We keep getting asked for a laser welding station by shops that join small metal parts: sensor housings, battery tabs, medical bits. They want a wheeled cabinet with a scanner head over a work plate, run by one operator inside a laser room, so the work area stays open. We'd build 200 a year. One clamped job can spread its welds over 420 x 120 mm, any 120 mm square of that has to be reachable by scanning alone, and parts stand up to 150 mm tall. Work plus fixture is 15 kg. I need 7000 mm/s for the beam on the work, 250 mm/s for getting from one such square to the next, 100 mm/s for changing focus height, and 0.02 mm repeatability on both moves. The operator has to see the weld point on a screen exactly where the beam lands, and needs somewhere for a keyboard and mouse.

The laser is settled: 1064 nm, pulses to 30 J, 1500 W peak, air cooled, 19 inch rack, 448 x 560 x 177 mm, 38 kg. Its fibre ends in a QBH plug, must never bend tighter than 175 mm, and wants a 20 mm beam aperture all the way. The customer gives us one 230 V, 16 A socket and a room of up to 35 °C; keep the cabinet air under 50 °C. Keep it under 250 kg and 1.5 m² of floor, and it must roll through a 900 x 2100 mm door with the screen off. People will shove the screen's edge or whatever holds the cables up, so allow 150 N there. A stop, or the room door opening, must kill the laser and all motion, with no restart by itself. IEC 60825-1 applies, and both hands must be clear of the work at the start.

Aim for 9,000 euros in parts and labour without the laser. We have machining, sheet metal, welding and finishing in house, and regular suppliers for castings, profiles, mouldings, rubber, gears and circuit boards.

## Design

**What the weld area asks for**

A 420 x 120 mm area could be scanned through one long lens. At the same mirror angles its focal length would have to grow from 254 to about 890 mm. Behind a 100 mm collimating lens, the image of the fibre would grow from 2.5 to 8.9 times, and the power density would fall twelvefold. So the lens covers 120 mm and the work moves. Its 320 mm between buffers is 310 mm between limit sensors: 310 + 120 = 430 mm, so a 420 mm job ends 5 mm before each sensor. With 300 mm between buffers it would be 410 mm, 10 mm short of the brief.

The bought field lens is a 254 mm F-theta with an M85 x 1 thread. At its field edge each mirror turns 6.8°: 254 x 2 x 0.119 = 60 mm. It focuses about 290 mm below its rim, to be confirmed on the first lens. Between its limit sensors the column moves 390 mm and puts the rim 67 to 457 mm above the work plate, which leaves 167 mm for part and fixture. The lower end leaves room for a shorter lens.

**Moving the work, not the beam, sideways**

If the head moved both ways, the horizontal axis would carry the column, and the fibre would flex in two directions. Instead, a slide carries the work left to right and a fixed column lifts the head. The column stands behind the slide and 174 mm to the right of the lens, so the plate is open from the front and left.

**One section for two axes**

Both axes use the same 160 mm wide aluminium 6063 extrusion, 516 mm long for the slide and 705 mm for the column. That is 244 m a year from one die, and carriages, bearing blocks and motor caps are shared too. The price aim decides this: milling two different beds from solid would waste most of the metal. Rail seats and the land for the bearing blocks are milled in one set-up, so rails and screw agree in height.

Each axis has two 15 mm profile rails, four blocks and a 16 x 5 ball screw. At 3000 rpm the screw gives 50 x 5 = 250 mm/s. A 1.27 N m servo gives 1.27 x 2π x 0.9 / 0.005 = 1436 N. The lifted mass is an estimated 12 kg, plus a 2 kg tool, or 137 N. Force is therefore ample; speed and a common drive for both axes set this motor. The column's motor has a spring brake, because a screw can be driven back by the weight.

Taken at the lens axis, the 137 N acts about 205 mm in front of the rail blocks and 174 mm to the left of their middle. With block centres 90 mm apart on two rails, that is 137 x 205 / 90 / 2 = 156 N of pull or push and 137 x 174 / 90 / 2 = 132 N sideways a block, against a rating of 11.4 kN.

A plain nut has about 0.05 mm of play, more than the 0.02 mm allowed. The slide's nut is preloaded with oversize balls; on the column, the head's weight takes the play up. Matched angular contact bearings hold each screw at the motor end, and the far end floats. Limit sensors trip 5 mm before the rubber buffers.

**A scanner we can afford to build**

The price aim also favours building the scanner from bought magnets, coils, detectors and mirrors. 7000 mm/s needs 7000 / 254 / 2 = 13.8 rad/s at the shaft. The larger mirror (10 g, 33 mm wide) and the magnet (18 g, 10 mm diameter) come to about 1.1 x 10⁻⁶ kg m², so 0.05 N m reaches that speed in about 0.3 ms; shaft ends and mirror mount add about a fifth. Swing is 11.25° each way; a cross pin meets rubber pads at 13°.

The scanner block is milled from 6061, with both motor seats and the lens register bored in it. Sleeves and bells are turned. The stub shafts are ground, because they set how true the mirrors run.

**Seeing along the beam**

With the collimator straight behind the scanner, a camera could only look from the side, and its picture would shift with part height. A 45° dichroic mirror turns the laser beam into the head while the camera looks straight through it. The fibre then enters from above, in a housing that leans 13° to the left. The beam bores before the scanner are 22 mm; the hole into the scanner block is 20 mm and sets the aperture.

**Carrying the fibre**

Fibre, head cable, camera cable and light lead share a 28 mm conduit from the table, over a mast, into the housing. The mast is 35 x 2 mm steel tube. A 150 N push on the top of its fork acts 1033 mm above the flange: 155 N m / 1619 mm³ = 96 MPa, with about 9 mm of bend. The conduit only rests in a fork, so it can slide as the head moves. It is slit, and a damaged fibre comes out with its plug on.

**Table and cabinet**

The table is 700 x 1040 x 10 mm aluminium 6061, 20 kg. In steel it would weigh 57 kg and take the station to 247 kg. It sits on a welded frame of 50 mm steel tube, with a cross bar between slide and column.

The skins are 1.5 mm steel, laser cut and welded on; lift-off doors are 2 mm. At 200 a year, sheet and tube need no tooling. Outer sheets are too large to tumble, and brushing by hand depends on care: a missed edge can cut. So they go through a brush deburring machine while still flat, which costs a pass for each. The laser slides in through the front door on two rails. The electrics sit on one plate that comes out, wired, through a door on the right. A drawer holds the keyboard and a side shelf the mouse.

Four filtered fans blow in at the rear, and the air leaves through slots in the doors. At an estimated 320 m³/h behind the filters and 1030 W of heat, the air warms by 1030 / (0.089 x 1206) = 9.6 K.

**Stopping and starting**

The emergency stop, key switch and room door act on a safety relay. It drops two contactors in series, which feed the laser, both servo drives and the scanner supply. Only the reset button arms it again. An emission lamp burns while it is armed. Two start buttons stand 524 mm apart, so one hand cannot press both. The hand and elbow of one arm might, so a collar, turned in one piece with each bezel, rises 20 mm above the button. Its 32 mm bore lets a finger in; an elbow, taken as a ball of 20 mm radius, dips only 20 - √(20² - 16²) = 8 mm into it.

**Assembly and service**

The frame is welded, drilled for the table from one template, and coated. Laser, fans and wired plate go in, then the table. Each axis is built on its own body; the slide is squared to the table, then the column dowelled to it. Dowels enter one round hole and one slot, so their spacing need not be exact. The head's six screws lie beside the fold block, so the head comes off alone. For greasing, an axis cover is unscrewed at the motor end, tilted and drawn out.

**Check against the brief**

- Weld area 420 x 120 mm: met, at 430 x 120 mm between the limit sensors. 120 mm square at once: met.
- Part height 150 mm: not shown until the first lens confirms its focus; at 290 mm, 17 mm is left for the fixture, and a longer focus takes from that or needs a taller column.
- Payload 15 kg: met; even with its centre 200 mm off the plate's middle, 147 / 4 + 147 x 200 / 90 / 2 = 200 N a block, against 11.4 kN.
- Speeds: met by calculation, at 250 and 100 mm/s, and 7090 mm/s at 800°/s of mirror speed.
- Repeatability 0.02 mm: to be tested.
- Weight: about 210 kg estimated, to be confirmed on the scales.
- Floor: met, 1.00 x 1.29 m = 1.29 m² with the drawer shut.
- Doorway: met, 841 mm wide with the screen off and its bracket on, and 1839 mm high with the head parked low.
- 150 N on the mast: the tube holds, at 96 MPa against 235 MPa for mild steel. The fork doesn't: one 2 mm cheek, pushed outward at its top, sees 150 x 50 / 23 = 326 MPa at the saddle screw's hole, so it must be thicker. The table is to be tested. On the screen's edge: 150 x 492 mm over two 25 x 10 mm arms, at their screw holes, is 120 MPa if both share the load; a push at the top corner loads the upper arm more and has to be worked out, the column's twist and sway are to be tested.
- Fibre radius 175 mm at every head height: to be tested.
- Beam aperture 20 mm: not assured at the field's edge; there a mirror shows 33 x sin 38.2° = 20.4 mm, and the beam lies about 0.2 mm off its middle. That leaves nothing for the mirror's bevel and tolerances, so the mirrors must be wider, then tested.
- View where the beam lands: met in the field's middle; the lens's colour error toward the edge is to be tested.
- Laser rack, keyboard and mouse: met; the laser, 488 mm wide over its ears, passes the 540 mm front opening, the 360 x 135 mm keyboard lies in a 500 x 330 mm drawer, and the mouse has a 90 x 228 mm shelf.
- Both hands clear at the start: to be tested, with an elbow on each button; one hand cannot span the 524 mm, and the raised collars keep an elbow 12 mm off the button by the sum above, which ISO 13851 accepts in place of 550 mm clear between them.
- One socket: met, about 2200 W of 3680 W.
- Cabinet air below 50 °C: about 45 °C estimated, to be tested.
- Stop circuit and IEC 60825-1: to be tested.
- 9,000 euros: not costed; parts and labour have to be added up before release. The shared extrusion, untooled sheet work and own scanner serve it.

Known weak spots: the conduit keeps its arc by its own stiffness, so nothing may hang on it. This stays open: it needs a conduit that cannot bend below 175 mm, or a carrier for the arc. At the servo's 4308 N peak against the far buffers, the most loaded tail block screws see an estimated 225 MPa. The single near buffer bears off-centre on the motor cap, and the load on the cap's four M4 screws is still to be worked out.

design.py (build123d, millimetres) builds the pieces and their assembly, and ends with product, the parts list, where each made piece names the folder of its shop programs. Part 1 of 6:

FILE: design.py
"""Galvo laser welding station: cabinet, work slide, column and two-mirror scan head."""

import math
from collections import namedtuple
from functools import cache

from build123d import *


# ---------------------------------------------------------------- standard holes
PITCH = {2: 0.4, 3: 0.5, 4: 0.7, 5: 0.8, 6: 1, 8: 1.25}  # ISO 261 coarse
CLEARANCE = {2: 2.4, 3: 3.4, 4: 4.5, 5: 5.5, 6: 6.6, 8: 9}  # ISO 273 medium
COUNTERBORE = {2: 4.3, 3: 6, 4: 8, 5: 9.5, 6: 11, 8: 15}
CAP_HEAD = {2: (3.8, 1.5), 3: (5.5, 2.5), 4: (7, 3), 5: (8.5, 4), 6: (10, 5), 8: (13, 6)}  # ISO 4762: head, key
SMALL_KEY = {3: 2, 4: 2.5, 5: 3, 6: 4, 8: 5}  # ISO 7380 and ISO 10642
SUNK_HEAD = 2.24  # ISO 10642 head, in diameters
CLINCH = {4: (5.4, 7.9, 2), 5: (6.4, 8.7, 2), 6: (8.7, 11, 4)}  # self-clinching nuts: hole, body, height
RIVET_NUT = {6: (9, 9.9, 14.5, 6.5), 8: (11, 12, 17, 8)}  # reduced head: hole, head, length, thread
LEAD_IN, DOWEL_GRIP = 0.5, 0.02
EDGE_BREAK = 0.3  # on the cut edges of the outer sheets and extrusions
SLOT_PLAY, SLOT_SPARE, SLOT_DEEPER = 0.02, 1, 0.5  # a dowel's room in its slot: across, each way along, and under its end
FACES = {"+X": (1, 0, 0), "-X": (-1, 0, 0), "+Y": (0, 1, 0), "-Y": (0, -1, 0), "+Z": (0, 0, 1), "-Z": (0, 0, -1)}

# A pattern of like holes that enter the face looking along `face`, which lies at `level`.
Holes = namedtuple("Holes", "kind d face level places depth through pitch head_d head_depth", defaults=(True, 0, 0, 0))


def plain(d, face, level, places, depth, through=True):
    return Holes("plain", d, face, level, places, depth, through)


def clear(m, face, level, places, depth):
    return plain(CLEARANCE[m], face, level, places, depth)


def counterbored(m, face, level, places, depth, sink=None):
    return Holes("counterbored", CLEARANCE[m], face, level, places, depth, True, 0, COUNTERBORE[m], sink or m + 0.5)


def countersunk(m, face, level, places, depth):
    return Holes("countersunk", CLEARANCE[m], face, level, places, depth, True, 0, SUNK_HEAD * m)


def tapped(m, face, level, places, depth, through=False, pitch=None):
    return Holes("tapped", m, face, level, places, depth, through, pitch or PITCH[m])


def clinched(m, face, level, places, depth):
    return plain(CLINCH[m][0], face, level, places, depth)


def riveted(m, face, level, places, depth):
    """Countersunk, so that a rivet nut's head lies flush."""
    return Holes("countersunk", RIVET_NUT[m][0], face, level, places, depth, True, 0, RIVET_NUT[m][1])


def reamed(d, face, level, places, depth, through=False):
    return Holes("reamed", d, face, level, places, depth, through)


def pinned(d, face, level, places, depth, through=False):
    """Reamed under size, to grip a dowel."""
    return reamed(d - DOWEL_GRIP, face, level, places, depth, through)


def located(d, face, level, places, depth, through=False):
    """Goes over two dowels: a reamed hole sets the place, and a slot that points at it sets the angle, so their distance is free."""
    return Holes("located", d, face, level, places, depth, through)


def hole_and_slot(pair):
    """The reamed hole of such a pair, and the outline of its slot."""
    (first, second), r = [complex(*p) for p in pair.places], (pair.d + SLOT_PLAY) / 2
    along = (second - first) / abs(second - first)
    corners = [second + along * complex(a, b) for a, b, _ in oblong(*both(r + SLOT_SPARE), *both(r))]
    return pair._replace(kind="reamed", places=pair.places[:1]), [(c.real, c.imag, r) for c in corners]


def bored(d, face, level, places, depth, through=False):
    """A seat with a flat floor and a lead-in."""
    return Holes("bored", d, face, level, places, depth, through, 0, d + 2 * LEAD_IN)


def grid(firsts, seconds):
    return [(a, b) for a in firsts for b in seconds]


def both(half, middle=0):
    return (middle - half, middle + half)


def row(middle, pitch, count):
    return [middle + pitch * (k - (count - 1) / 2) for k in range(count)]


def bolt_circle(d, angles, a=0, b=0):
    return [(a + d / 2 * math.cos(math.radians(t)), b + d / 2 * math.sin(math.radians(t))) for t in angles]


def oblong(a0, a1, b0, b1, r=0):
    return [(a0, b0, r), (a1, b0, r), (a1, b1, r), (a0, b1, r)]


def mirrored(half):
    """The whole of an outline that is symmetric about its second axis."""
    return [*half, *[(-p[0], *p[1:]) for p in reversed(half)]]


DIAGONALS = (45, 135, 225, 315)

# ---------------------------------------------------------------- main places
TABLE_Z = 800  # height over the floor
TABLE_W, TABLE_D, TABLE_T = 700, 1040, 10
TABLE = oblong(*both(TABLE_W / 2), *both(TABLE_D / 2), 3)
SLIDE_END_X, SLIDE_Y = 176, -227  # motor end and centre line of the slide's body
COLUMN_X, COLUMN_BACK_Y, COLUMN_TOP_Z = 79, 6, 1520
FIXTURE_X, LIFT_Z = -128, 1117  # middles of the two carriages
LENS_X, BEAM_Z = -95, 1125  # the lens stands over the slide's centre line
MIRROR_GAP = 28  # along the beam, from mirror to mirror
MIRROR_SWING = 11.25  # 22.5 degrees optical
BEAM_X, FOLD_Y = LENS_X - MIRROR_GAP, -82
LEAN = 13  # of the collimator housing, about the entering beam
MAST_X, MAST_Y = -53, 422
MONITOR_X, MONITOR_Y, MONITOR_Z, MONITOR_TURN = 420, -100, 1332, 5
LIGHT_BOX_X, LIGHT_BOX_Y = -215, 286
BUTTONS = grid(both(262), [-442])
CONDUIT_AT, HARNESS_AT, HARNESS_GROMMET = (-195, 448), (-158, 385), (30, 34, 39)

# ---------------------------------------------------------------- linear axes
# Own frame: x along the axis, 0 at the body's motor end; y across; z up from the base.
AXIS_W, AXIS_H, AXIS_WALL, AXIS_WALL_H, AXIS_FLOOR = 160, 66, 5, 55, 8
CAP_T, CAP_R = 8, 4
SCREW_Z = 31  # screw and motor over the base; the side groove runs at the same height
SHELF_Y, SHELF_Z, RAIL_Y, RAIL_Z = 42.5, 15.5, 52, 14  # rail seats
RAIL_W, RAIL_H, RAIL_WAIST, RAIL_PITCH = 15, 15, 11, 60  # size 15 profile rail
RAIL_FLOAT = 0.5  # room beside the second rail
LAND_Y, LAND_Z, RAW_FLOOR = 39, 9, 7.5  # a land for the bearing blocks, milled down to the floor's height with the rail seats
BLOCK_L, BLOCK_STEEL, BLOCK_W, BLOCK_H, BLOCK_GAP, BLOCK_PITCH = 61.4, 39.4, 34, 28, 4.3, 26
BLOCKS = grid(both(45), both(RAIL_Y))
CARRIAGE_L, CARRIAGE_W, CARRIAGE_TOP, PLATE_T = 156, 184, 70, 10
CARRIAGE_Z, DECK_Z, WING_Z, WING_Y, BELLY_Y = RAIL_Z + BLOCK_H, 60.5, 55.5, 79, 69
TUNNEL_Y, TUNNEL_Z = 27.5, 51.5  # lets the carriage pass over the fixed block
COVER_W, COVER_T, COVER_LIP_Z = 156, 2.5, 61.5
RIB_W, RIB_Z, RIB_HOLE_Z = 7, 58, 62  # under the cover
BUFFER_D, BUFFER_L, BUFFER_STUD, BUFFER_Z = 15, 10, 6, 51  # one at the motor cap, two at the tail block
BALL_D, BALL_LEAD, SHOULDER_X = 16, 5, -86  # 1605 ball screw
JOURNAL_D, JOURNAL_L, JOURNAL_THREAD, DRIVE_D, DRIVE_L, TAIL_D, TAIL_L = 12, 36, 14, 10, 15, 10, 11  # BK12 and BF12 ends
NUT_D, NUT_L, NUT_FLANGE_D, NUT_FLANGE_T, NUT_FLATS, NUT_PCD = 28, 50, 48, 10, 40, 38  # DIN 69051
NUT_ANGLES = (0, 180, *DIAGONALS)
NUT_FLOAT = 0.5  # the nut finds its own centre: its flange is tightened last, with the carriage at the fixed block
HOUSING_X, HOUSING_L, HOUSING_W, HOUSING_Z = -36, 40, 52, 11  # nut housing under the carriage
THRUST_BEARING, TAIL_BEARING = (12, 28, 8), (10, 26, 8)  # a matched pair of 7001, and 6000
FIXED_BLOCK = (-10, 15.4, *both(26), AXIS_FLOOR, 50)  # from the screw's shoulder; the rings stand proud, so the cap clamps them
BEARING_CAP, BEARING_CAP_T = oblong(*both(18), *both(18), 4), 5
SPACER_D, SPACER_L, LOCK_NUT_T, LOCK_NUT_AF = 17, 7.5, 6, 18
TAIL_T, TAIL_W, TAIL_TOP, TAIL_SHOULDER = 20, 72, 60, 15
TOE_L, TOE_W, TOE_Y, TOE_TOP = 10, 14, 19, 17  # the tail block's toes take a second row of screws, against tipping
CIRCLIP = (9.6, 14, 1)  # DIN 471 for 10 mm: groove, outside, thickness
HUB_D, HUB_L, JAW_L, SPIDER_L = 30, 11, 12, 13  # jaw coupling
SERVO_W, SERVO_FLANGE_T, SERVO_PILOT, SERVO_PCD, SERVO_SHAFT_D, SERVO_SHAFT_L = 60, 18, 50, 70, 14, 30  # 60 mm servo flange
SERVO_ENCODER_L, SERVO_PLUG_H = 23, 12
SERVO_ROTOR_D, SERVO_ROTOR_Z = 28, (20, 66)
SENSOR_Y, SENSOR, SENSOR_EYE = 33, (27, 10, 6), 8.5  # flat inductive sensors; the eye lies off the screw, opposite the lead
OVERRUN = 5  # from a limit sensor to its buffer
FLAG_L, FLAG_T = 30, 1.5
FLAG_PATH = [(HOUSING_W / 2 + FLAG_T / 2, 30), (HOUSING_W / 2 + FLAG_T / 2, 16.25), (38, 16.25)]
FOOT_T, FOOT = 15, oblong(*both(93), -98, 74, 3)  # from the column's back
GUSSET_T, GUSSET = 15, [(0, 0), (60, 0), (60, 22), (22, 110), (0, 110)]  # behind the column

Stage = namedtuple("Stage", "length travel rail_holes motor_l leads")  # leads: the way along x that the sensors' leads run
X_STAGE = Stage(516, 320, 8, 106, 1)  # travel
Z_STAGE = Stage(COLUMN_TOP_Z - TABLE_Z - FOOT_T, 400, 10, 138, -1)  # travel
NEAR_END = -BUFFER_L - CARRIAGE_L / 2  # the carriage's middle against the motor cap's buffer


def tail_x(stage):
    return -2 * BUFFER_L - CARRIAGE_L - stage.travel - TAIL_T


def mid_x(stage):
    return NEAR_END - stage.travel / 2


def rail_length(stage):
    return stage.travel + 170


def thread_length(stage):
    return SHOULDER_X - tail_x(stage) - TAIL_SHOULDER


def sensor_xs(stage):
    """Near limit, home and far limit: the flag's edge reaches each limit's eye before the carriage reaches the buffer."""
    near = NEAR_END + HOUSING_X + FLAG_L / 2 - OVERRUN + stage.leads * SENSOR_EYE
    return (near, near - 60, near - stage.travel - FLAG_L + 2 * OVERRUN)


CAP_CORNERS = grid(both(75), (8, 49))
RIB_ENDS = grid(both(RAIL_Y), [RIB_HOLE_Z])
AXIS_MIDDLE = [(0, SCREW_Z)]
PLATE_CORNERS = grid(both(68), both(85.5))
PLATE_DOWELS = [(-50, -85.5), (50, 85.5)]
FIXED_BOLTS, TAIL_BOLTS, TOE_BOLTS = grid((-4, 9), both(20)), grid([TAIL_T / 2], both(TOE_Y)), grid([TAIL_T + TOE_L / 2], both(TOE_Y))
BEARING_CAP_BOLTS = grid(both(12), both(13.5))
HOUSING_BOLTS = grid(both(12), both(20))
X_BOLTS = grid((-55, -255, -485), both(SENSOR_Y))
X_WIRE_HOLE = (-25, 34)
X_EARTH, Z_EARTH = (-28, -16), (75 - Z_STAGE.length, 12)
GUSSET_UP, GUSSET_BACK = (30, 85), (22, 46)
ARM_ZS, ARM_W, ARM_T, ARM_X1 = (1268, 1330), 25, 10, 340  # monitor arms
ARM_ROOT, ARM_TIP = both(68, COLUMN_X), (296, 322)
CLIP_D, CLIP_W, CLIP_T, CLIP_LEG, CLIP_END, CLIP_WASHER = 12, 10, 1.2, 8, 5, (4.3, 9, 0.8)  # P-clips
CLIP_REACH, LEAD_D, BRAKE_LEAD_D = CLIP_D / 2 + CLIP_LEG, 6, 4
CLIP_X, MOTOR_CLIP_ZS, MONITOR_CLIP_Z = COLUMN_X + 55, (1050, 1420), 1110  # on the column's back

BLOCK_TAPS = tapped(4, "+Z", BLOCK_H, grid(both(BLOCK_PITCH / 2), both(BLOCK_PITCH / 2)), 5)
NUT_BOLTS = clear(5, "-X", -NUT_FLANGE_T, bolt_circle(NUT_PCD, NUT_ANGLES), NUT_FLANGE_T)
SERVO_BOLTS = clear(5, "+Z", SERVO_FLANGE_T, bolt_circle(SERVO_PCD, DIAGONALS), SERVO_FLANGE_T)
SENSOR_BOLT = countersunk(3, "+Z", SENSOR[2], [(0, 0)], SENSOR[2])
HUB_BOLT = counterbored(3, "+Y", HUB_D / 2, [(10.5, HUB_L / 2)], HUB_D / 2, 11)
HUB_TAP = tapped(3, "+Y", -0.5, HUB_BOLT.places, 12, True)


def rail_bolts(stage):
    return Holes("counterbored", 4.5, "+Z", RAIL_H, grid(row(0, RAIL_PITCH, stage.rail_holes), [0]), RAIL_H, True, 0, 7.5, 5.3)


def body_holes(stage):
    return {
        "rails": tapped(4, "+Z", RAIL_Z, grid(row(mid_x(stage), RAIL_PITCH, stage.rail_holes), both(RAIL_Y)), 8),
        "fixed block": tapped(5, "+Z", AXIS_FLOOR, [(SHOULDER_X + x, y) for x, y in FIXED_BOLTS], AXIS_FLOOR, True),
        "tail block": tapped(5, "+Z", AXIS_FLOOR, [(tail_x(stage) + x, y) for x, y in TAIL_BOLTS + TOE_BOLTS], AXIS_FLOOR, True),
        "dowels": pinned(4, "+Z", AXIS_FLOOR, grid((SHOULDER_X - 4, tail_x(stage) + TAIL_T / 2), both(11)), AXIS_FLOOR, True),
        "sensors": tapped(3, "+Z", AXIS_FLOOR, grid(sensor_xs(stage), [SENSOR_Y]), AXIS_FLOOR, True),
        "motor cap": tapped(4, "+X", 0, CAP_CORNERS, 10),
    }


X_BODY_HOLES = body_holes(X_STAGE) | {
    "end cap": tapped(4, "-X", -X_STAGE.length, CAP_CORNERS, 10),
    "table": clear(6, "+Z", AXIS_FLOOR, X_BOLTS, AXIS_FLOOR),
    "wires": plain(14, "+Z", AXIS_FLOOR, [X_WIRE_HOLE], AXIS_FLOOR),
    "earth": tapped(5, "+Z", AXIS_FLOOR, [X_EARTH], AXIS_FLOOR, True),
}
Z_BODY_HOLES = body_holes(Z_STAGE) | {
    "foot": tapped(6, "-X", -Z_STAGE.length, grid((*both(50), *both(70)), [7.5]), 14),
    "gussets": clear(6, "+Z", AXIS_FLOOR, grid([up - Z_STAGE.length for up in GUSSET_UP], both(SENSOR_Y)), AXIS_FLOOR),
    "arms": tapped(6, "-Z", 0, grid([z - COLUMN_TOP_Z for z in ARM_ZS], [COLUMN_X - x for x in ARM_ROOT]), SHELF_Z, True),
    "clips": tapped(4, "-Z", 0, grid([z - COLUMN_TOP_Z for z in (*MOTOR_CLIP_ZS, MONITOR_CLIP_Z)], [COLUMN_X - CLIP_X]), 8),
    "earth": tapped(5, "+Z", AXIS_FLOOR, [Z_EARTH], AXIS_FLOOR, True),
}
CAP = [(-AXIS_W / 2, 0), (AXIS_W / 2, 0), (AXIS_W / 2, AXIS_H, CAP_R), (-AXIS_W / 2, AXIS_H, CAP_R)]
MOTOR_CAP_HOLES = {
    "pilot": bored(SERVO_PILOT + 0.04, "+X", CAP_T, AXIS_MIDDLE, CAP_T, True),
    "body": counterbored(4, "+X", CAP_T, CAP_CORNERS, CAP_T),
    "cover": counterbored(3, "+X", CAP_T, RIB_ENDS, CAP_T),
    "motor": tapped(5, "+X", CAP_T, bolt_circle(SERVO_PCD, DIAGONALS, 0, SCREW_Z), CAP_T, True),
    "buffer": tapped(4, "+X", CAP_T, [(-39, BUFFER_Z)], CAP_T, True),
}
END_CAP_HOLES = {"body": counterbored(4, "+X", CAP_T, CAP_CORNERS, CAP_T), "cover": pinned(3, "-X", 0, RIB_ENDS, 4)}
# For greasing, a cover is unscrewed from the motor cap, tilted on its pins and drawn out over the cap.
COVER_PIN_L, COVER_END_GAP = 10, 0.8


def cover_holes(stage):
    return {"screws": tapped(3, "+X", 0, RIB_ENDS, 8), "pins": plain(3.3, "-X", COVER_END_GAP - stage.length, RIB_ENDS, 8, False)}


BODY_SECTION = mirrored([
    (AXIS_W / 2, 0, 0.5), (AXIS_W / 2, SCREW_Z - 1), (AXIS_W / 2 - 1, SCREW_Z), (AXIS_W / 2, SCREW_Z + 1), (AXIS_W / 2, AXIS_WALL_H, 0.5),
    (BELLY_Y + 1, AXIS_WALL_H, 0.5), (BELLY_Y + 1, 44, 1), (AXIS_W / 2 - AXIS_WALL, 39, 2), (AXIS_W / 2 - AXIS_WALL, SHELF_Z, 2),
    (SHELF_Y, SHELF_Z, 0.5), (SHELF_Y, RAW_FLOOR, 0.5), (LAND_Y, RAW_FLOOR, 0.4), (LAND_Y, LAND_Z, 0.5)])
COVER_SECTION = mirrored([
    (RAIL_Y - RIB_W / 2, AXIS_H - COVER_T, 1), (RAIL_Y - RIB_W / 2, RIB_Z, 2), (RAIL_Y + RIB_W / 2, RIB_Z, 2), (RAIL_Y + RIB_W / 2, AXIS_H - COVER_T, 1),
    (COVER_W / 2 - COVER_T, AXIS_H - COVER_T, 0.5), (COVER_W / 2 - COVER_T, COVER_LIP_Z, 0.5), (COVER_W / 2, COVER_LIP_Z, 0.5), (COVER_W / 2, AXIS_H, 3)])
RAIL_SEATS = [(SHELF_Y - 4, RAIL_Y + RAIL_W / 2), (-RAIL_Y - RAIL_W / 2 - RAIL_FLOAT, 4 - SHELF_Y)]
# Channels along the carriage: y0, y1, z0, z1.
CARRIAGE_ABOVE = [(*both(WING_Y), DECK_Z, CARRIAGE_TOP), *[(*both(RIB_W / 2 + 1.5, y), RIB_Z - 1, DECK_Z) for y in both(RAIL_Y)]]
CARRIAGE_BELOW = [(*both(TUNNEL_Y), CARRIAGE_Z, TUNNEL_Z), (BELLY_Y, CARRIAGE_W / 2 + 6, CARRIAGE_Z, WING_Z), (-CARRIAGE_W / 2 - 6, -BELLY_Y, CARRIAGE_Z, WING_Z)]
CARRIAGE_HOLES = {
    "blocks": counterbored(4, "+Z", DECK_Z, [(x + a, y + b) for x, y in BLOCKS for a, b in BLOCK_TAPS.places], DECK_Z - CARRIAGE_Z, 2.5),  # seated above the wings' undersides
    "housing": counterbored(5, "+Z", DECK_Z, [(HOUSING_X + x, y) for x, y in HOUSING_BOLTS], DECK_Z - TUNNEL_Z),
    "plate": tapped(5, "+Z", CARRIAGE_TOP, PLATE_CORNERS, CARRIAGE_TOP - WING_Z, True),
    "dowels": pinned(4, "+Z", CARRIAGE_TOP, PLATE_DOWELS, 6),
}
NUT_HOUSING = (*both(HOUSING_L / 2), *both(HOUSING_W / 2), HOUSING_Z, TUNNEL_Z)
NUT_HOUSING_HOLES = {
    "nut": bored(NUT_D + NUT_FLOAT, "-X", -HOUSING_L / 2, AXIS_MIDDLE, HOUSING_L, True),
    "flange": tapped(5, "-X", -HOUSING_L / 2, bolt_circle(NUT_PCD, NUT_ANGLES, 0, SCREW_Z), 12),
    "carriage": tapped(5, "+Z", TUNNEL_Z, HOUSING_BOLTS, 10),
    "flag": tapped(3, "+Y", HOUSING_W / 2, grid(both(9), [25]), 6),
}
FLAG_HOLES = {"housing": clear(3, "+X", HOUSING_W / 2 + FLAG_T, [(z, x) for x, z in NUT_HOUSING_HOLES["flag"].places], FLAG_T)}
FIXED_BLOCK_HOLES = {
    "bearings": bored(THRUST_BEARING[1], "+X", FIXED_BLOCK[1], AXIS_MIDDLE, FIXED_BLOCK[1]),
    "screw": plain(23, "+X", FIXED_BLOCK[1], AXIS_MIDDLE, FIXED_BLOCK[1] - FIXED_BLOCK[0]),
    "cap": tapped(3, "+X", FIXED_BLOCK[1], [(y, SCREW_Z + z) for y, z in BEARING_CAP_BOLTS], 8),
    "body": counterbored(5, "+Z", FIXED_BLOCK[5], FIXED_BOLTS, FIXED_BLOCK[5] - AXIS_FLOOR, 9.5),
    "dowels": located(4, "-Z", AXIS_FLOOR, grid([-4], both(11)), 5),
}
BEARING_CAP_HOLES = {"spacer": plain(23, "+Z", BEARING_CAP_T, [(0, 0)], BEARING_CAP_T), "block": clear(3, "+Z", BEARING_CAP_T, BEARING_CAP_BOLTS, BEARING_CAP_T)}
TAIL_BLOCK = (0, TAIL_T, *both(TAIL_W / 2), AXIS_FLOOR, TAIL_TOP)
TOES = [oblong(*both(TOE_W / 2, y), AXIS_FLOOR, TOE_TOP) for y in both(TOE_Y)]
TAIL_BLOCK_HOLES = {
    "bearing": bored(TAIL_BEARING[1], "+X", TAIL_T, AXIS_MIDDLE, TAIL_T, True),
    "buffer": tapped(4, "+X", TAIL_T, grid(both(29), [BUFFER_Z]), 8),
    "body": counterbored(5, "+Z", TAIL_TOP, TAIL_BOLTS, TAIL_TOP - AXIS_FLOOR, 19.5),
    "toes": clear(5, "-Z", AXIS_FLOOR, TOE_BOLTS, TOE_TOP - AXIS_FLOOR),
    "dowels": located(4, "-Z", AXIS_FLOOR, grid([TAIL_T / 2], both(11)), 5),
}
PLATE = (*both(CARRIAGE_L / 2), *both(CARRIAGE_W / 2), 0, PLATE_T)
PLATE_HOLES = {"carriage": counterbored(5, "+Z", PLATE_T, PLATE_CORNERS, PLATE_T), "dowels": located(4, "-Z", 0, PLATE_DOWELS, 5)}
FIXTURE_HOLES = PLATE_HOLES | {  # blind, so that no pin or screw reaches the cover
    "clamps": tapped(4, "+Z", PLATE_T, grid(row(0, 54, 3), both(66)), 7),
    "pins": reamed(4, "+Z", PLATE_T, grid(both(65), [-66]), 7),
}
FOOT_HOLES = {
    "table": counterbored(8, "+Z", FOOT_T, grid(both(78), (-84, 58)), FOOT_T),
    "dowels": pinned(6, "+Z", FOOT_T, grid(both(55), [-84]), FOOT_T, True),
    "cover": pinned(3, "+Z", FOOT_T, [(y, -z) for y, z in RIB_ENDS], 4),
    "wires": plain(14, "+Z", FOOT_T, [(-35, -17)], FOOT_T),
    "body": counterbored(6, "-Z", 0, [(y, -z) for y, z in Z_BODY_HOLES["foot"].places], FOOT_T),
    "gussets": counterbored(6, "-Z", 0, grid(both(SENSOR_Y), GUSSET_BACK), FOOT_T),
}
GUSSET_HOLES = {"body": tapped(6, "-X", 0, grid(GUSSET_UP, [0]), 14), "foot": tapped(6, "-Y", 0, grid(GUSSET_BACK, [0]), 14)}

# ---------------------------------------------------------------- head bracket
# Pad and cross plate: x from the web, y up from the beam, z toward the front.
WEB_X, WEB_T, WEB_L = 117, 16, 34
WEB = [(0, -66), (WEB_L, -46), (WEB_L, 36), (0, 56)]  # x forward from the lift plate, y up from the beam
WEB_ROOT_BOLTS, WEB_ROOT_DOWELS, WEB_TIP_BOLTS, WEB_TIP_DOWELS = (-45, -5, 35), (-25, 15), (-33, -5, 23), (-19, 9)
PAD = (*both(55), *both(49), 0, 12)
CROSS_PLATE = (-162 - WEB_X, 208 - WEB_X, *both(50), 0, 15)
CROSS_BOLTS, CROSS_TOP_BOLT = grid(both(44), both(32.5)), [(0, 42)]
CROSS_SLOT = (*both(5.5), -27, 9)
CROSS_STEP = (CROSS_PLATE[0], CROSS_PLATE[0] + 7, *CROSS_PLATE[2:4], CROSS_PLATE[5] - 3, CROSS_PLATE[5])
BLANKING_AT = (-47, -40)  # under the head, from the lens axis
PAD_DOWELS = grid(both(44), [0])
HEAD_BOLTS, HEAD_DOWELS = grid(row(42, 13, 3), (-19, 25)), [(-44, 3), (42, 3)]  # from the lens axis; the screws lie beside the fold block, so the head comes off alone
FOLD_BOLTS = grid(both(23), both(23))
FOLD_DOWELS = grid(both(12), [-23])
BEAM_D, BEAM_BORE = 20, 22


def leaning(places):
    """Places on the fold block, as they lie on the cross plate."""
    c, s = math.cos(math.radians(LEAN)), math.sin(math.radians(LEAN))
    return [(BEAM_X - WEB_X + a * c - b * s, a * s + b * c) for a, b in places]


LIFT_PLATE_HOLES = PLATE_HOLES | {
    "web": counterbored(6, "-Z", 0, grid([BEAM_Z - LIFT_Z + h for h in WEB_ROOT_BOLTS], [COLUMN_X - WEB_X]), PLATE_T),
    "web dowels": located(4, "+Z", PLATE_T, grid([BEAM_Z - LIFT_Z + h for h in WEB_ROOT_DOWELS], [COLUMN_X - WEB_X]), 5),
}
WEB_HOLES = {
    "root": tapped(6, "-X", 0, grid(WEB_ROOT_BOLTS, [0]), 12), "root dowels": pinned(4, "-X", 0, grid(WEB_ROOT_DOWELS, [0]), 6),
    "tip": tapped(6, "+X", WEB_L, grid(WEB_TIP_BOLTS, [0]), 12), "tip dowels": pinned(4, "+X", WEB_L, grid(WEB_TIP_DOWELS, [0]), 6),
}
PAD_HOLES = {
    "web": counterbored(6, "+Z", PAD[5], grid([0], WEB_TIP_BOLTS), PAD[5]),
    "web dowels": located(4, "-Z", 0, grid([0], WEB_TIP_DOWELS), 5),
    "plate": tapped(6, "+Z", PAD[5], CROSS_BOLTS + CROSS_TOP_BOLT, PAD[5], True),
    "dowels": pinned(4, "+Z", PAD[5], PAD_DOWELS, 6),
}
CROSS_PLATE_HOLES = {
    "pad": counterbored(6, "+Z", CROSS_PLATE[5], CROSS_BOLTS + CROSS_TOP_BOLT, CROSS_PLATE[5]),
    "beam": plain(BEAM_BORE, "+Z", CROSS_PLATE[5], leaning([(0, 0)]), CROSS_PLATE[5]),
    "head dowels": located(4, "+Z", CROSS_PLATE[5], [(LENS_X - WEB_X + x, z) for x, z in HEAD_DOWELS], 6),
    "blanking screw": tapped(4, "+Z", CROSS_PLATE[5], [(LENS_X - WEB_X + BLANKING_AT[0], BLANKING_AT[1])], 8),
    "head": counterbored(5, "-Z", 0, [(LENS_X - WEB_X + x, z) for x, z in HEAD_BOLTS], CROSS_PLATE[5], 7),
    "fold block": tapped(4, "-Z", 0, leaning(FOLD_BOLTS), CROSS_PLATE[5], True),
    "pad dowels": located(4, "-Z", 0, PAD_DOWELS, 5),
    "fold dowels": pinned(4, "-Z", 0, leaning(FOLD_DOWELS), 5),
}

# ---------------------------------------------------------------- scan head
# Own frame: the lens axis at the height of the beam.
HEAD_LEFT, HEAD_RIGHT, HEAD_FRONT, HEAD_BACK, HEAD_BOTTOM, HEAD_SEAM, HEAD_TOP = -55, 65, -58, 92, -27, 33, 88
VENT_T, HOOD_WALL, HOOD_ROOF, HOOD_R, PLINTH_TOP = 3, 5, 3, 9, 43
CASE = (HEAD_LEFT + VENT_T, HEAD_RIGHT, HEAD_FRONT, HEAD_BACK)
HOOD_BACK = HEAD_BACK - 0.5  # hood and vent plate lift off past the cross plate
HOOD_ROOM = (CASE[0] + HOOD_WALL, CASE[1] - HOOD_WALL, CASE[2] + HOOD_WALL, CASE[3] - HOOD_WALL)
PLINTH = (HOOD_ROOM[0] + 0.8, HOOD_ROOM[1], HOOD_ROOM[2], HOOD_ROOM[3] - 0.2)  # locates the hood
CAVITY, CAVITY_R = (-45, 40, -29, 25, HEAD_BOTTOM, 18.5), 9
BEAM_ROOM = (*both(26), *both(34), *CAVITY[4:])  # the beam's fan over the lens, at full swing
LID_T, LID_R, LID_GAP = 3, 2, 0.4
LID = (-26, 49, -21.5, 31.5)
LID_RECESS = (*LID[:2], HEAD_FRONT, HEAD_FRONT + LID_T, *LID[2:])
SERVICE_WINDOW = (-13, 35, HEAD_FRONT, CAVITY[2] + 4, -12, 16)
AIR_SHAFTS = [(CASE[0], CASE[0] + 4, y0, y1, -19, HEAD_SEAM + 6) for y0, y1 in ((-42, -7), (5, 73))]
AIR_NOTCH = (CASE[0] - 10, HOOD_ROOM[0] + 10, -20, 54, HEAD_SEAM, 52)
AIR_SHAFT_R, SOCKET_R = 5.5, 3
VENT_Y, VENT_ZS, VENT_W = (-38, 69), row(2, 6, 6), 3
GALVO_1_Z, GALVO_2_Y = 19, 31  # each motor's nose from its mirror's middle
MIRROR_SET = 1  # each shaft lies so far behind the beam both ways, which centres the beam on the mirror's face
GALVO_1_AT, GALVO_2_AT = (-MIRROR_GAP - MIRROR_SET, -MIRROR_SET), (MIRROR_SET, MIRROR_SET)  # x and y; x and z
PLINTH_NOTCH = (CASE[0], CASE[0] + 11, *both(12, GALVO_1_AT[1]), HEAD_SEAM, PLINTH_TOP + 8)  # beside the first motor
LEAD_SLOT, LEAD_SLOT_R = (*both(5, GALVO_2_AT[0]), 76, HEAD_BACK, 8, PLINTH_TOP + 6), 5  # the second motor slides out with its lead
LENS_THREAD, LENS_PITCH, LENS_RING_D, LENS_RING_T, LENS_SPIGOT_D, LENS_SPIGOT_H = 85, 1, 104, 10, 90, 2  # M85 x 1
LENS_BOLTS = bolt_circle(96, DIAGONALS)
LENS_BARREL_D, LENS_BARREL_H, LENS_RIM_D, LENS_H = 114, 39, 130, 61
RIM_SCREWS = bolt_circle(121, DIAGONALS)
LENS_THROAT = 78  # passes the whole beam at 22.5 degrees from either mirror
Element = namedtuple("Element", "d edge bulge z")
LENS_ELEMENTS = [Element(86, 6, 2.5, -2), Element(96, 7, 3.5, -14), Element(106, 8, 4, -28)]
WINDOW_D, WINDOW_T, WINDOW_Z, WINDOW_THREAD = 112, 3, -52, 114
WINDOW_SEAL, SEAL_GAP = (106, 2), 1.6  # O-ring between the window and its ring
BOARD_W, BOARD_L, BOARD_T, BOARD_AT = 60, 100, 1.6, (26, 4)
BOARD_BOLTS, SUPPLY_PLUG_X, MOTOR_PLUG_X = grid(both(26), both(46)), 8, -14
PLUG_PEGS = grid((*both(5.35, SUPPLY_PLUG_X), MOTOR_PLUG_X), [BOARD_L / 2 - 4.68])  # Micro-Fit 3.0 headers, 12 and 6 ways
BOARD_HOLES = {"posts": plain(3.2, "+Z", BOARD_T, BOARD_BOLTS, BOARD_T), "pegs": plain(3, "+Z", BOARD_T, PLUG_PEGS, BOARD_T)}
STANDOFFS = (6, 15)
SOCKET_AT, SOCKET_PITCH, SOCKET_CUT = (26, 68), 47, (42, 11)  # D-sub 25
SOCKET_BOLTS = clear(3, "+Z", 1, grid(both(SOCKET_PITCH / 2), [0]), 1)
PLUG_BOLTS = counterbored(3, "+Z", 42, SOCKET_BOLTS.places, 35, 4)
HOOD_FRONT_BOLTS, HOOD_SIDE_BOLT, VENT_BOLTS = grid((-35.5, 44), [38]), [(68, 38)], grid((-29, 63), [38])
LID_BOLTS = grid((-21, 44), (-16.5, 26.5))

# Scanner motor, along z from its nose; the mirror is on the -z side. Every part is clocked: the sleeve in the block by a keyway, the bells
# by a dowel each, the coil by two pegs, the magnet by its tongues, the mount by the stop pin and the vane by a flat. All of it
GALVO_SEAT_D, GALVO_BODY_D, GALVO_BORE, GALVO_SEAT_L, GALVO_L = 34, 35, 20, 14, 50
BELL_T, BELL_SPIGOT, BELL_LIP, BELL_HOLE = 4, 3, 2.5, 11
STOP_POCKET, STOP_POCKET_R = (*both(10.5), *both(9), 0, 1.5), 3
PIN_WAY = (-GALVO_SEAT_D / 2, STOP_POCKET[0], *both(2), *STOP_POCKET[4:])  # the stop pin is pressed in along it
STOP_GAP, STOP_PAD_T, STOP_PAD_PLAY = 6, 3, 0.1  # the stop pin meets the two rubber pads, of 90 Shore A, at 13 degrees
GALVO_BEARING, STUB_D = (5, 13, 4), 5.005  # 695, on a journal ground to k5
GALVO_LOCK_Z, GALVO_LOCK_L, DOG_D, DOG_L = 9, 6, 3.5, 1.5  # the set screw, ISO 4028
KEYWAY_X, KEYWAY_R, KEYWAY_TURN = 15.8, DOG_D / 2 + 0.02, 45  # its dog point fits the keyway, which sets the mirror at this angle
CLOCK_PCD, CLOCK_PIN_L = 27, 6
MAGNET_D, MAGNET_L, CUP_D, CUP_DEPTH, CUP_FLOOR, COLLAR_D, STUB_L = 10, 30, 12, 5, 3.25, 6.5, 9.5
CUP_BORE, TONGUE_W, TONGUE_L, FLAT_Y = MAGNET_D + 0.03, 4, 0.9, 2
STUB_Z = BELL_LIP + GALVO_BEARING[2]  # the front stub's shoulder
ROTOR_L = MAGNET_L + 2 * CUP_FLOOR
COIL_BORE, COIL_L, COIL_WINDOW, COIL_LEAD_X = 13.4, 34, (7, 24), 8.3
COIL_PEG = (1.45, 4)  # enters a lead hole of the front bell
LEAD_SLEEVE = (1, 1.5, 6.5)  # lines each lead's hole in the rear bell
MOUNT_D, MOUNT_TOP, MOUNT_END, MOUNT_SLOT, PIN_D, PIN_L = 10, 2.2, -7, 3, 2, 18
MOUNT_JAW_D, MOUNT_JAW_Z = 14, -2
MIRROR_W, MIRROR_T, MIRROR_CLIP = 33, 3, 6
DETECTOR_D, DETECTOR_H, DETECTOR_ROOM = 32, 9, (18, 4)
CLOCK_SLOT_R, CLOCK_SPARE = (PIN_D + SLOT_PLAY) / 2, 0.5  # the spigot centres each bell; the dowel, in a slot that points at it, only sets the angle
CLOCK_SLOT = (*both(CLOCK_SLOT_R + CLOCK_SPARE, CLOCK_PCD / 2), *both(CLOCK_SLOT_R), 0, BELL_T)
BELL_HOLES = {
    "detector": tapped(2, "-Z", 0, grid([0], both(13)), BELL_T, True),
    "leads": plain(LEAD_SLEEVE[1], "-Z", STOP_POCKET[5], grid(both(COIL_LEAD_X), [0]), BELL_T + BELL_SPIGOT - STOP_POCKET[5]),
}
SLEEVE_HOLES = {face: pinned(PIN_D, face, z, bolt_circle(CLOCK_PCD, [-KEYWAY_TURN]), CLOCK_PIN_L / 2) for face, z in (("-Z", BELL_T), ("+Z", GALVO_L - BELL_T))}
KEYWAY = (KEYWAY_X, GALVO_SEAT_D / 2, *both(KEYWAY_R), *both(3.5, GALVO_LOCK_Z))
CUP_SLOT = (*both(CUP_D / 2), *both(TONGUE_W / 2 + 0.02), CUP_FLOOR - TONGUE_L - 0.1, CUP_FLOOR + CUP_DEPTH)
STUB_FLAT = (*both(STUB_D / 2), FLAT_Y, FLAT_Y + 1, -STUB_L, 2 - STUB_L)
DETECTOR_BOLTS = counterbored(2, "+Z", DETECTOR_H, BELL_HOLES["detector"].places, DETECTOR_H, 2)
STUB_HOLES = {"pin": pinned(PIN_D, "+X", STUB_D / 2, [(0, -STUB_Z)], STUB_D, True)}
MOUNT_HOLES = {"pin": reamed(PIN_D, "+X", MOUNT_D / 2, [(0, 0)], MOUNT_D, True)}

# A turned piece: its outside and its bore, as (diameter, z) from the low end up.
Turned = namedtuple("Turned", "outside inside", defaults=((),))
SPACER = Turned([(SPACER_D, 0), (SPACER_D, SPACER_L)], [(JOURNAL_D + 0.1, 0), (JOURNAL_D + 0.1, SPACER_L)])
SLEEVE = Turned(
    [(GALVO_SEAT_D - 1, BELL_T), (GALVO_SEAT_D - 0.04, BELL_T + LEAD_IN), (GALVO_SEAT_D - 0.04, GALVO_SEAT_L), (GALVO_BODY_D, GALVO_SEAT_L), (GALVO_BODY_D, GALVO_L - BELL_T)],
    [(GALVO_BORE, BELL_T), (GALVO_BORE, GALVO_L - BELL_T)])
BELL = Turned(
    [(GALVO_SEAT_D - 0.4, 0), (GALVO_SEAT_D - 0.4, BELL_T), (GALVO_BORE - 0.04, BELL_T), (GALVO_BORE - 0.04, BELL_T + BELL_SPIGOT - LEAD_IN), (GALVO_BORE - 0.5, BELL_T + BELL_SPIGOT)],
    [(BELL_HOLE, 0), (BELL_HOLE, BELL_LIP), (GALVO_BEARING[1], BELL_LIP), (GALVO_BEARING[1], BELL_T + BELL_SPIGOT - 0.3), (GALVO_BEARING[1] + 0.6, BELL_T + BELL_SPIGOT)])
STUB = Turned(
    [(STUB_D - 0.6, -STUB_L), (STUB_D, 0.3 - STUB_L), (STUB_D, 0), (COLLAR_D, 0), (COLLAR_D, 1), (CUP_D, 1), (CUP_D, CUP_FLOOR + CUP_DEPTH)],
    [(0, CUP_FLOOR), (CUP_BORE, CUP_FLOOR), (CUP_BORE, CUP_FLOOR + CUP_DEPTH)])
MOUNT = Turned(
    [(MOUNT_JAW_D, MOUNT_END), (MOUNT_JAW_D, MOUNT_JAW_Z), (MOUNT_D, MOUNT_JAW_Z), (MOUNT_D, MOUNT_TOP)],
    [(GALVO_BEARING[0] + 0.03, MOUNT_END), (GALVO_BEARING[0] + 0.03, MOUNT_TOP)])
MOUNT_JAW = (*both(MOUNT_D), *both(MIRROR_T / 2 + 0.05), MOUNT_END, MOUNT_END + MOUNT_SLOT)
LENS_RING = Turned(
    [(LENS_RING_D - 1, -LENS_RING_T), (LENS_RING_D, LEAD_IN - LENS_RING_T), (LENS_RING_D, 0), (LENS_SPIGOT_D - 0.06, 0), (LENS_SPIGOT_D - 0.06, LENS_SPIGOT_H - 0.7), (LENS_SPIGOT_D - 1, LENS_SPIGOT_H - 0.2)],
    [(LENS_THREAD, -LENS_RING_T), (LENS_THREAD, LENS_SPIGOT_H - 0.2)])
LENS_RING_HOLES = {"block": counterbored(3, "-Z", -LENS_RING_T, LENS_BOLTS, LENS_RING_T, 4)}
SCANNER_HOLES = {
    "lens ring": bored(LENS_SPIGOT_D, "-Z", HEAD_BOTTOM, [(0, 0)], LENS_SPIGOT_H),
    "lens bolts": tapped(3, "-Z", HEAD_BOTTOM, LENS_BOLTS, 7),
    "room 1": plain(GALVO_BODY_D + 0.5, "+Z", PLINTH_TOP, [GALVO_1_AT], PLINTH_TOP - GALVO_1_Z - GALVO_SEAT_L, False),
    "seat 1": bored(GALVO_SEAT_D, "+Z", GALVO_1_Z + GALVO_SEAT_L, [GALVO_1_AT], GALVO_SEAT_L + 1)._replace(head_d=0),
    "lock 2": tapped(5, "-Z", HEAD_BOTTOM + LENS_SPIGOT_H, [(GALVO_2_AT[0], GALVO_2_Y + GALVO_LOCK_Z)], GALVO_2_AT[1] - HEAD_BOTTOM - LENS_SPIGOT_H - GALVO_SEAT_D / 2 + 1, True),
    "boards": tapped(3, "+Z", PLINTH_TOP, [(BOARD_AT[0] + x, BOARD_AT[1] + y) for x, y in BOARD_BOLTS], 7),
    "beam": plain(BEAM_D, "+Y", HEAD_BACK, [(-MIRROR_GAP, 0)], HEAD_BACK - CAVITY[3] + 1),
    "room 2": plain(GALVO_BODY_D + 0.5, "+Y", HEAD_BACK, [GALVO_2_AT], HEAD_BACK - GALVO_2_Y - GALVO_SEAT_L, False),
    "seat 2": bored(GALVO_SEAT_D, "+Y", GALVO_2_Y + GALVO_SEAT_L, [GALVO_2_AT], GALVO_2_Y + GALVO_SEAT_L - BEAM_ROOM[3] + 1, True)._replace(head_d=0),
    "mount": tapped(5, "+Y", HEAD_BACK, HEAD_BOLTS, 10),
    "dowels": pinned(4, "+Y", HEAD_BACK, HEAD_DOWELS, 5),
    "lid": tapped(3, "-Y", HEAD_FRONT + LID_T, LID_BOLTS, 7),
    "hood front": tapped(3, "-Y", PLINTH[2], HOOD_FRONT_BOLTS, 7),
    "hood side": tapped(3, "+X", PLINTH[1], HOOD_SIDE_BOLT, 7),
    "lock 1": tapped(5, "-X", CASE[0], [(GALVO_1_AT[1], GALVO_1_Z + GALVO_LOCK_Z)], GALVO_1_AT[0] - CASE[0] - GALVO_SEAT_D / 2 + 1, True),
}
SOCKET_WINDOW = (*both(SOCKET_CUT[0] / 2, SOCKET_AT[0]), HOOD_ROOM[3] - 1, HOOD_BACK, *both(SOCKET_CUT[1] / 2, SOCKET_AT[1]))
HOOD_HOLES = {
    "front": countersunk(3, "-Y", HEAD_FRONT, HOOD_FRONT_BOLTS, HOOD_WALL),
    "side": countersunk(3, "+X", HEAD_RIGHT, HOOD_SIDE_BOLT, HOOD_WALL),
    "vent plate": tapped(3, "-X", CASE[0], VENT_BOLTS, HOOD_WALL, True),
    "socket": tapped(3, "+Y", HOOD_BACK, grid(both(SOCKET_PITCH / 2, SOCKET_AT[0]), [SOCKET_AT[1]]), HOOD_BACK - HOOD_ROOM[3], True),
}
LID_OUTLINE = oblong(LID[0] + LID_GAP, LID[1] - LID_GAP, LID[2] + LID_GAP, LID[3] - LID_GAP, LID_R)
LID_HOLES = {"block": countersunk(3, "+Z", LID_T, LID_BOLTS, LID_T)}
VENT_HOLES = {"hood": countersunk(3, "-Z", 0, VENT_BOLTS, VENT_T)}

# ---------------------------------------------------------------- fold block and collimator housing
# Own frame: the fold mirror's middle, z up along the leaning housing.
SHROUD_W, SHROUD_D, SHROUD_TOP, SHROUD_T, SHROUD_SEAM = 76, 72, 375, 1.5, 0.8
SHROUD_BOLT_X, SHROUD_BOLT_ZS = 5.5, row(234, 109, 3)
FOLD_BLOCK = (*both(35), *both(38), *both(30))
SPINE_W, SPINE_T, SPINE_Z0, SPINE_Z1, SPINE_BOLT_Z = 22, 8, 17, 362, 23.5
SPINE_Y = SHROUD_D / 2 - SHROUD_T - SPINE_T
SPINE_SEATS = [(*both(SPINE_W / 2 + 0.1), y0, y1, SPINE_Z0 - 4, FOLD_BLOCK[5] + 6) for y0, y1 in ((SPINE_Y, FOLD_BLOCK[3]), (FOLD_BLOCK[2], -SPINE_Y))]
TOP_PLATE, TOP_PLATE_T = oblong(*both(SHROUD_W / 2 - SHROUD_T - 0.3), *both(SHROUD_D / 2 - SHROUD_T - 0.3), 2), 10
SEAT_D, SEAT_L, SEAT_FLANGE_D, SEAT_FLANGE_T, SEAT_PCD = 36, 54, 52, 4, 44
FOLD_MIRROR = (32, 3, 26)
SEAT_FLAT = (*both(SEAT_D), -FOLD_MIRROR[1], SEAT_D / 2, -SEAT_L - 8, -18)
SEAT_WINDOW, SEAT_WINDOW_TURN = plain(BEAM_BORE, "+X", SEAT_D / 2, [(0, -FOLD_BLOCK[1])], SEAT_D), -45  # along the camera's axis
SPINE_SEAT_R = 3.5
FOLD_COVER, FOLD_COVER_T, FOLD_COVER_BOLTS = oblong(*both(SHROUD_D / 2), *both(FOLD_BLOCK[5] - 0.5), 2), 3, grid(both(18), both(21))
FOLD_COVER_HOLES = {"block": countersunk(3, "+Z", FOLD_COVER_T, FOLD_COVER_BOLTS, FOLD_COVER_T)}
BARREL_D, BARREL_L, BARREL_FLANGE_D, BARREL_FLANGE_T, BARREL_SPIGOT, BARREL_PCD = 36, 100, 52, 5, 30, 44
COLLIMATOR_D, COLLIMATOR_Z, COLLIMATOR_T, RETAINER_THREAD, QBH_THREAD = 25, 5, 5, (27, 0.75), (24, 1.5)
QBH_SOCKET_L, QBH_PLUG_L = 45, 110
PORT_PLATE, PORT_T, PORT_THREAD = oblong(*both(41), -30, 40, 2), 4, (26, 1)
CAMERA_LENS_L, CAMERA = 133, (*both(22), -44, 18, 0, 30)
C_MOUNT, LAMP_PORT = 25.4, (38, 42)  # 1 inch x 32; the spot light's reach and place
CONDUIT_D, GLAND_THREAD, GLAND_D, GLAND_H = 28, (36, 1.5), 40, 20
SHROUD_PORTS = [(-18, 105), (18, 75)]  # head cable; camera and light
RUBBER_GROMMET_HOLE = 16  # hole in the panel
RUBBER_GROMMET_T = 1.5  # panel thickness
RUBBER_GROMMET_BORE = 12  # bore, for the cable
RUBBER_GROMMET_OD = 21  # flange diameter
RUBBER_GROMMET_F = 2  # flange thickness, each side
RUBBER_GROMMET_H = 5.5  # height over all
RUBBER_GROMMET_SKIN = 0  # skin that closes the bore at the outer face, 0 if open
SHROUD_PATH = [(x, y * (SHROUD_D - SHROUD_T) / 2) for x, y in ((SHROUD_SEAM / 2, -1), ((SHROUD_W - SHROUD_T) / 2, -1), ((SHROUD_W - SHROUD_T) / 2, 1), (SHROUD_SEAM / 2, 1))]
SHROUD_BOLTS = grid([SHROUD_BOLT_X], SHROUD_BOLT_ZS)
LEFT_SHROUD_HOLES = {"front": clear(4, "+Y", SHROUD_D / 2, SHROUD_BOLTS, SHROUD_T), "back": clear(4, "-Y", -SHROUD_D / 2, SHROUD_BOLTS, SHROUD_T)}
RIGHT_SHROUD_HOLES = {"back": LEFT_SHROUD_HOLES["front"], "cables": plain(RUBBER_GROMMET_HOLE, "+X", SHROUD_W / 2, SHROUD_PORTS, SHROUD_T)}
SPINE_FEET = grid(both(SHROUD_BOLT_X), [SPINE_BOLT_Z])
PORT_BOLTS = grid(both(29), both(14))

FOLD_HOLES = {
    "seat": bored(SEAT_D, "+X", FOLD_BLOCK[1], [(0, 0)], SEAT_L + 1),
    "seat bolts": tapped(3, "+X", FOLD_BLOCK[1], bolt_circle(SEAT_PCD, (0, 180)), 7),
    "cleaning port": plain(BEAM_BORE, "-X", FOLD_BLOCK[0], [(0, 0)], 2 * FOLD_BLOCK[1] - SEAT_L),  # under the cover
    "cover": tapped(3, "-X", FOLD_BLOCK[0], FOLD_COVER_BOLTS, 5),
    "beam in": plain(BEAM_BORE, "+Z", FOLD_BLOCK[5], [(0, 0)], FOLD_BLOCK[5] - 10),
    "barrel": bored(BARREL_SPIGOT, "+Z", FOLD_BLOCK[5], [(0, 0)], 3),
    "barrel bolts": tapped(3, "+Z", FOLD_BLOCK[5], bolt_circle(BARREL_PCD, DIAGONALS), 7),
    "beam out": plain(BEAM_BORE, "+Y", FOLD_BLOCK[3], [(0, 0)], 2 * FOLD_BLOCK[3]),
    "cross plate": counterbored(4, "+Y", FOLD_BLOCK[3], FOLD_BOLTS, 2 * FOLD_BLOCK[3], 46),
    "port plate": tapped(3, "+Y", FOLD_BLOCK[3], PORT_BOLTS, 7),
    "back spine": tapped(4, "+Y", SPINE_Y, SPINE_FEET, 8),
    "front spine": tapped(4, "-Y", -SPINE_Y, SPINE_FEET, 8),
    "dowels": located(4, "-Y", FOLD_BLOCK[2], FOLD_DOWELS, 6),
}
SPINE = (*both(SPINE_W / 2), SPINE_Y, SPINE_Y + SPINE_T, SPINE_Z0, SPINE_Z1)
SPINE_HOLES = {
    "block": counterbored(4, "+Y", SPINE[3], SPINE_FEET, SPINE_T),
    "shrouds": tapped(4, "+Y", SPINE[3], grid(both(SHROUD_BOLT_X), SHROUD_BOLT_ZS), SPINE_T, True),
    "top plate": tapped(4, "+Z", SPINE_Z1, grid(both(SHROUD_BOLT_X), [SPINE_Y + SPINE_T / 2]), 8),
}
TOP_PLATE_HOLES = {
    "spines": clear(4, "+Z", TOP_PLATE_T, grid(both(SHROUD_BOLT_X), both(SPINE_Y + SPINE_T / 2)), TOP_PLATE_T),
    "gland": tapped(GLAND_THREAD[0], "+Z", TOP_PLATE_T, [(0, 0)], TOP_PLATE_T, True, GLAND_THREAD[1]),
}
MIRROR_SEAT = Turned([(SEAT_D - 1, -SEAT_L), (SEAT_D - 0.06, LEAD_IN - SEAT_L), (SEAT_D - 0.06, 0), (SEAT_FLANGE_D, 0), (SEAT_FLANGE_D, SEAT_FLANGE_T)])
MIRROR_SEAT_HOLES = {"block": plain(3.8, "+Z", SEAT_FLANGE_T, bolt_circle(SEAT_PCD, (135, 315)), SEAT_FLANGE_T)}  # wide, to aim the beam
BARREL = Turned(
    [(BARREL_SPIGOT - 0.6, -2.5), (BARREL_SPIGOT - 0.06, -2.2), (BARREL_SPIGOT - 0.06, 0), (BARREL_FLANGE_D, 0), (BARREL_FLANGE_D, BARREL_FLANGE_T), (BARREL_D, BARREL_FLANGE_T), (BARREL_D, BARREL_L)],
    [(RETAINER_THREAD[0], -2.5), (RETAINER_THREAD[0], COLLIMATOR_Z + 1), (RETAINER_THREAD[0] - RETAINER_THREAD[1], COLLIMATOR_Z + 1), (RETAINER_THREAD[0] - RETAINER_THREAD[1], COLLIMATOR_Z + 2.5),
     (COLLIMATOR_D + 0.1, COLLIMATOR_Z + 2.5), (COLLIMATOR_D + 0.1, COLLIMATOR_Z + COLLIMATOR_T), (QBH_THREAD[0] - QBH_THREAD[1], COLLIMATOR_Z + COLLIMATOR_T),
     (QBH_THREAD[0] - QBH_THREAD[1], BARREL_L - 14), (QBH_THREAD[0], BARREL_L - 14), (QBH_THREAD[0], BARREL_L)])
BARREL_HOLES = {"block": clear(3, "+Z", BARREL_FLANGE_T, FOLD_HOLES["barrel bolts"].places, BARREL_FLANGE_T)}
PORT_HOLES = {"block": clear(3, "+Z", PORT_T, PORT_BOLTS, PORT_T), "lens": tapped(PORT_THREAD[0], "+Z", PORT_T, [(0, 0)], PORT_T, True, PORT_THREAD[1])}

# ---------------------------------------------------------------- mast, monitor, buttons
MAST_D, MAST_WALL, MAST_Z0, MAST_H, MAST_FLANGE_D, MAST_FLANGE_T = 35, 2, 2, 955, 68, 6
MAST_BOLTS = bolt_circle(54, (0, 90, 180, 270))
MAST_FLANGE = Turned([(MAST_FLANGE_D, 0), (MAST_FLANGE_D, MAST_FLANGE_T - 1), (MAST_FLANGE_D - 2, MAST_FLANGE_T)],
                     [(25, 0), (25, MAST_Z0), (MAST_D + 0.6, MAST_Z0), (MAST_D + 0.6, MAST_FLANGE_T)])
MAST_FLANGE_HOLES = {"table": clear(5, "+Z", MAST_FLANGE_T, MAST_BOLTS, MAST_FLANGE_T)}
PLUG_H, PLUG_SPIGOT = 18, 25
MAST_PLUG = Turned([(MAST_D - 2 * MAST_WALL - 2, -PLUG_SPIGOT), (MAST_D - 2 * MAST_WALL - 0.4, 1 - PLUG_SPIGOT), (MAST_D - 2 * MAST_WALL - 0.4, 0), (MAST_D + 2, 0), (MAST_D + 2, PLUG_H)])
MAST_PLUG_HOLES = {"tube": tapped(5, "+Y", MAST_D / 2 - MAST_WALL, [(0, -12)], 10), "fork": tapped(4, "+Z", PLUG_H, grid([0], both(10)), 8)}
MAST_HOLES = {"plug": clear(5, "+Y", MAST_D / 2, [(0, MAST_H - 12)], MAST_WALL + 1)}
FORK_W, FORK_D, FORK_H, FORK_T, FORK_R, SPOOL_Z, SPOOL_D = 46, 40, 66, 2, 15, 16, 20  # the saddle under the conduit
FORK_PATH = [(x * (FORK_W - FORK_T) / 2, y) for x, y in ((-1, FORK_H), (-1, FORK_T / 2), (1, FORK_T / 2), (1, FORK_H))]
FORK_HOLES = {
    "plug": clear(4, "+Y", FORK_T, MAST_PLUG_HOLES["fork"].places, FORK_T),
    "left": clear(5, "-X", -FORK_W / 2, [(SPOOL_Z, 0)], FORK_T), "right": clear(5, "+X", FORK_W / 2, [(SPOOL_Z, 0)], FORK_T),
}
SPOOL_HALF = FORK_W / 2 - FORK_T
SPOOL = Turned([(SPOOL_D, -SPOOL_HALF), (SPOOL_D, SPOOL_HALF)])
SPOOL_HOLES = {"left": tapped(5, "-Z", -SPOOL_HALF, [(0, 0)], 12), "right": tapped(5, "+Z", SPOOL_HALF, [(0, 0)], 12)}
MONITOR_W, MONITOR_H, MONITOR_T, MONITOR_BEZEL = 440, 292, 20, 15
SCREEN = (*both(MONITOR_W / 2 - MONITOR_BEZEL), *both(MONITOR_H / 2 - MONITOR_BEZEL))
SCREEN_LAP, SCREEN_ROOM, SCREEN_Z = 3, 1.5, (-5, -3)  # the panel behind the bezel
MONITOR_HUMP, MONITOR_DEEP = (300, 200), 45
VESA = tapped(4, "-Z", -MONITOR_DEEP, grid(both(50), both(50)), 8)  # VESA 100
BRACKET_T, BRACKET_ZS, BRACKET_KNEE = 5, (-80, 64), -74  # in the monitor's frame
ARM = (COLUMN_X - AXIS_W / 2 + 2, ARM_X1, 0, ARM_T, *both(ARM_W / 2))
ARM_HOLES = {"column": clear(6, "+Y", ARM_T, grid(ARM_ROOT, [0]), ARM_T), "bracket": clear(5, "+Y", ARM_T, grid(ARM_TIP, [0]), ARM_T)}
BEZEL_D, BEZEL_T, BUTTON_HOLE, BUTTON_D = 72, 5, 22.3, 25  # 22 mm panel hole
GUARD_D, GUARD_BORE, GUARD_TOP = 40, 32, 30  # the collar round each start button lets a finger in, but no elbow
BEZEL = Turned([(BEZEL_D, 0), (BEZEL_D, BEZEL_T, 3), (GUARD_D, BEZEL_T), (GUARD_D, GUARD_TOP, 1.5)],
               [(BUTTON_HOLE, 0), (BUTTON_HOLE, BEZEL_T), (GUARD_BORE, BEZEL_T), (GUARD_BORE, GUARD_TOP, 1.5)])
BEZEL_HOLES = {"table": countersunk(3, "+Z", BEZEL_T, grid(both(29), [0]), BEZEL_T)}
LIGHT_BOX, LIGHT_BOX_EAR, LIGHT_KNOBS = (118, 98, 42), 10, (-4, 31)
LIGHT_BOX_BOLTS = clear(3, "+Z", 1.5, grid(both(64), both(36)), 1.5)


def by_monitor(along, back):
    """A place in plan, from the middle of the monitor's face."""
    c, s = math.cos(math.radians(MONITOR_TURN)), math.sin(math.radians(MONITOR_TURN))
    return (MONITOR_X + along * c + back * s, MONITOR_Y - along * s + back * c)


BRACKET_CORNER = by_monitor(BRACKET_KNEE, MONITOR_DEEP + BRACKET_T / 2)
BRACKET_PATH = [(ARM_TIP[0] - 12, COLUMN_BACK_Y - BRACKET_T / 2), (BRACKET_CORNER[0], COLUMN_BACK_Y - BRACKET_T / 2), BRACKET_CORNER, by_monitor(62, MONITOR_DEEP + BRACKET_T / 2)]
BRACKET_VESA = [(*by_monitor(x, MONITOR_DEEP + BRACKET_T), z) for x, z in VESA.places]
BRACKET_HOLES = {"arms": tapped(5, "+Y", COLUMN_BACK_Y, grid(ARM_TIP, [z - MONITOR_Z for z in ARM_ZS]), BRACKET_T, True)}

# ---------------------------------------------------------------- catalogue units, from their data sheets
EMERGENCY_STOP_D = 22  # threaded body in the hole
EMERGENCY_STOP_COLLAR = 29.5  # collar diameter
EMERGENCY_STOP_COLLAR_H = 11  # collar height
EMERGENCY_STOP_HEAD = 40  # mushroom head diameter
EMERGENCY_STOP_HEAD_H = 19  # head height
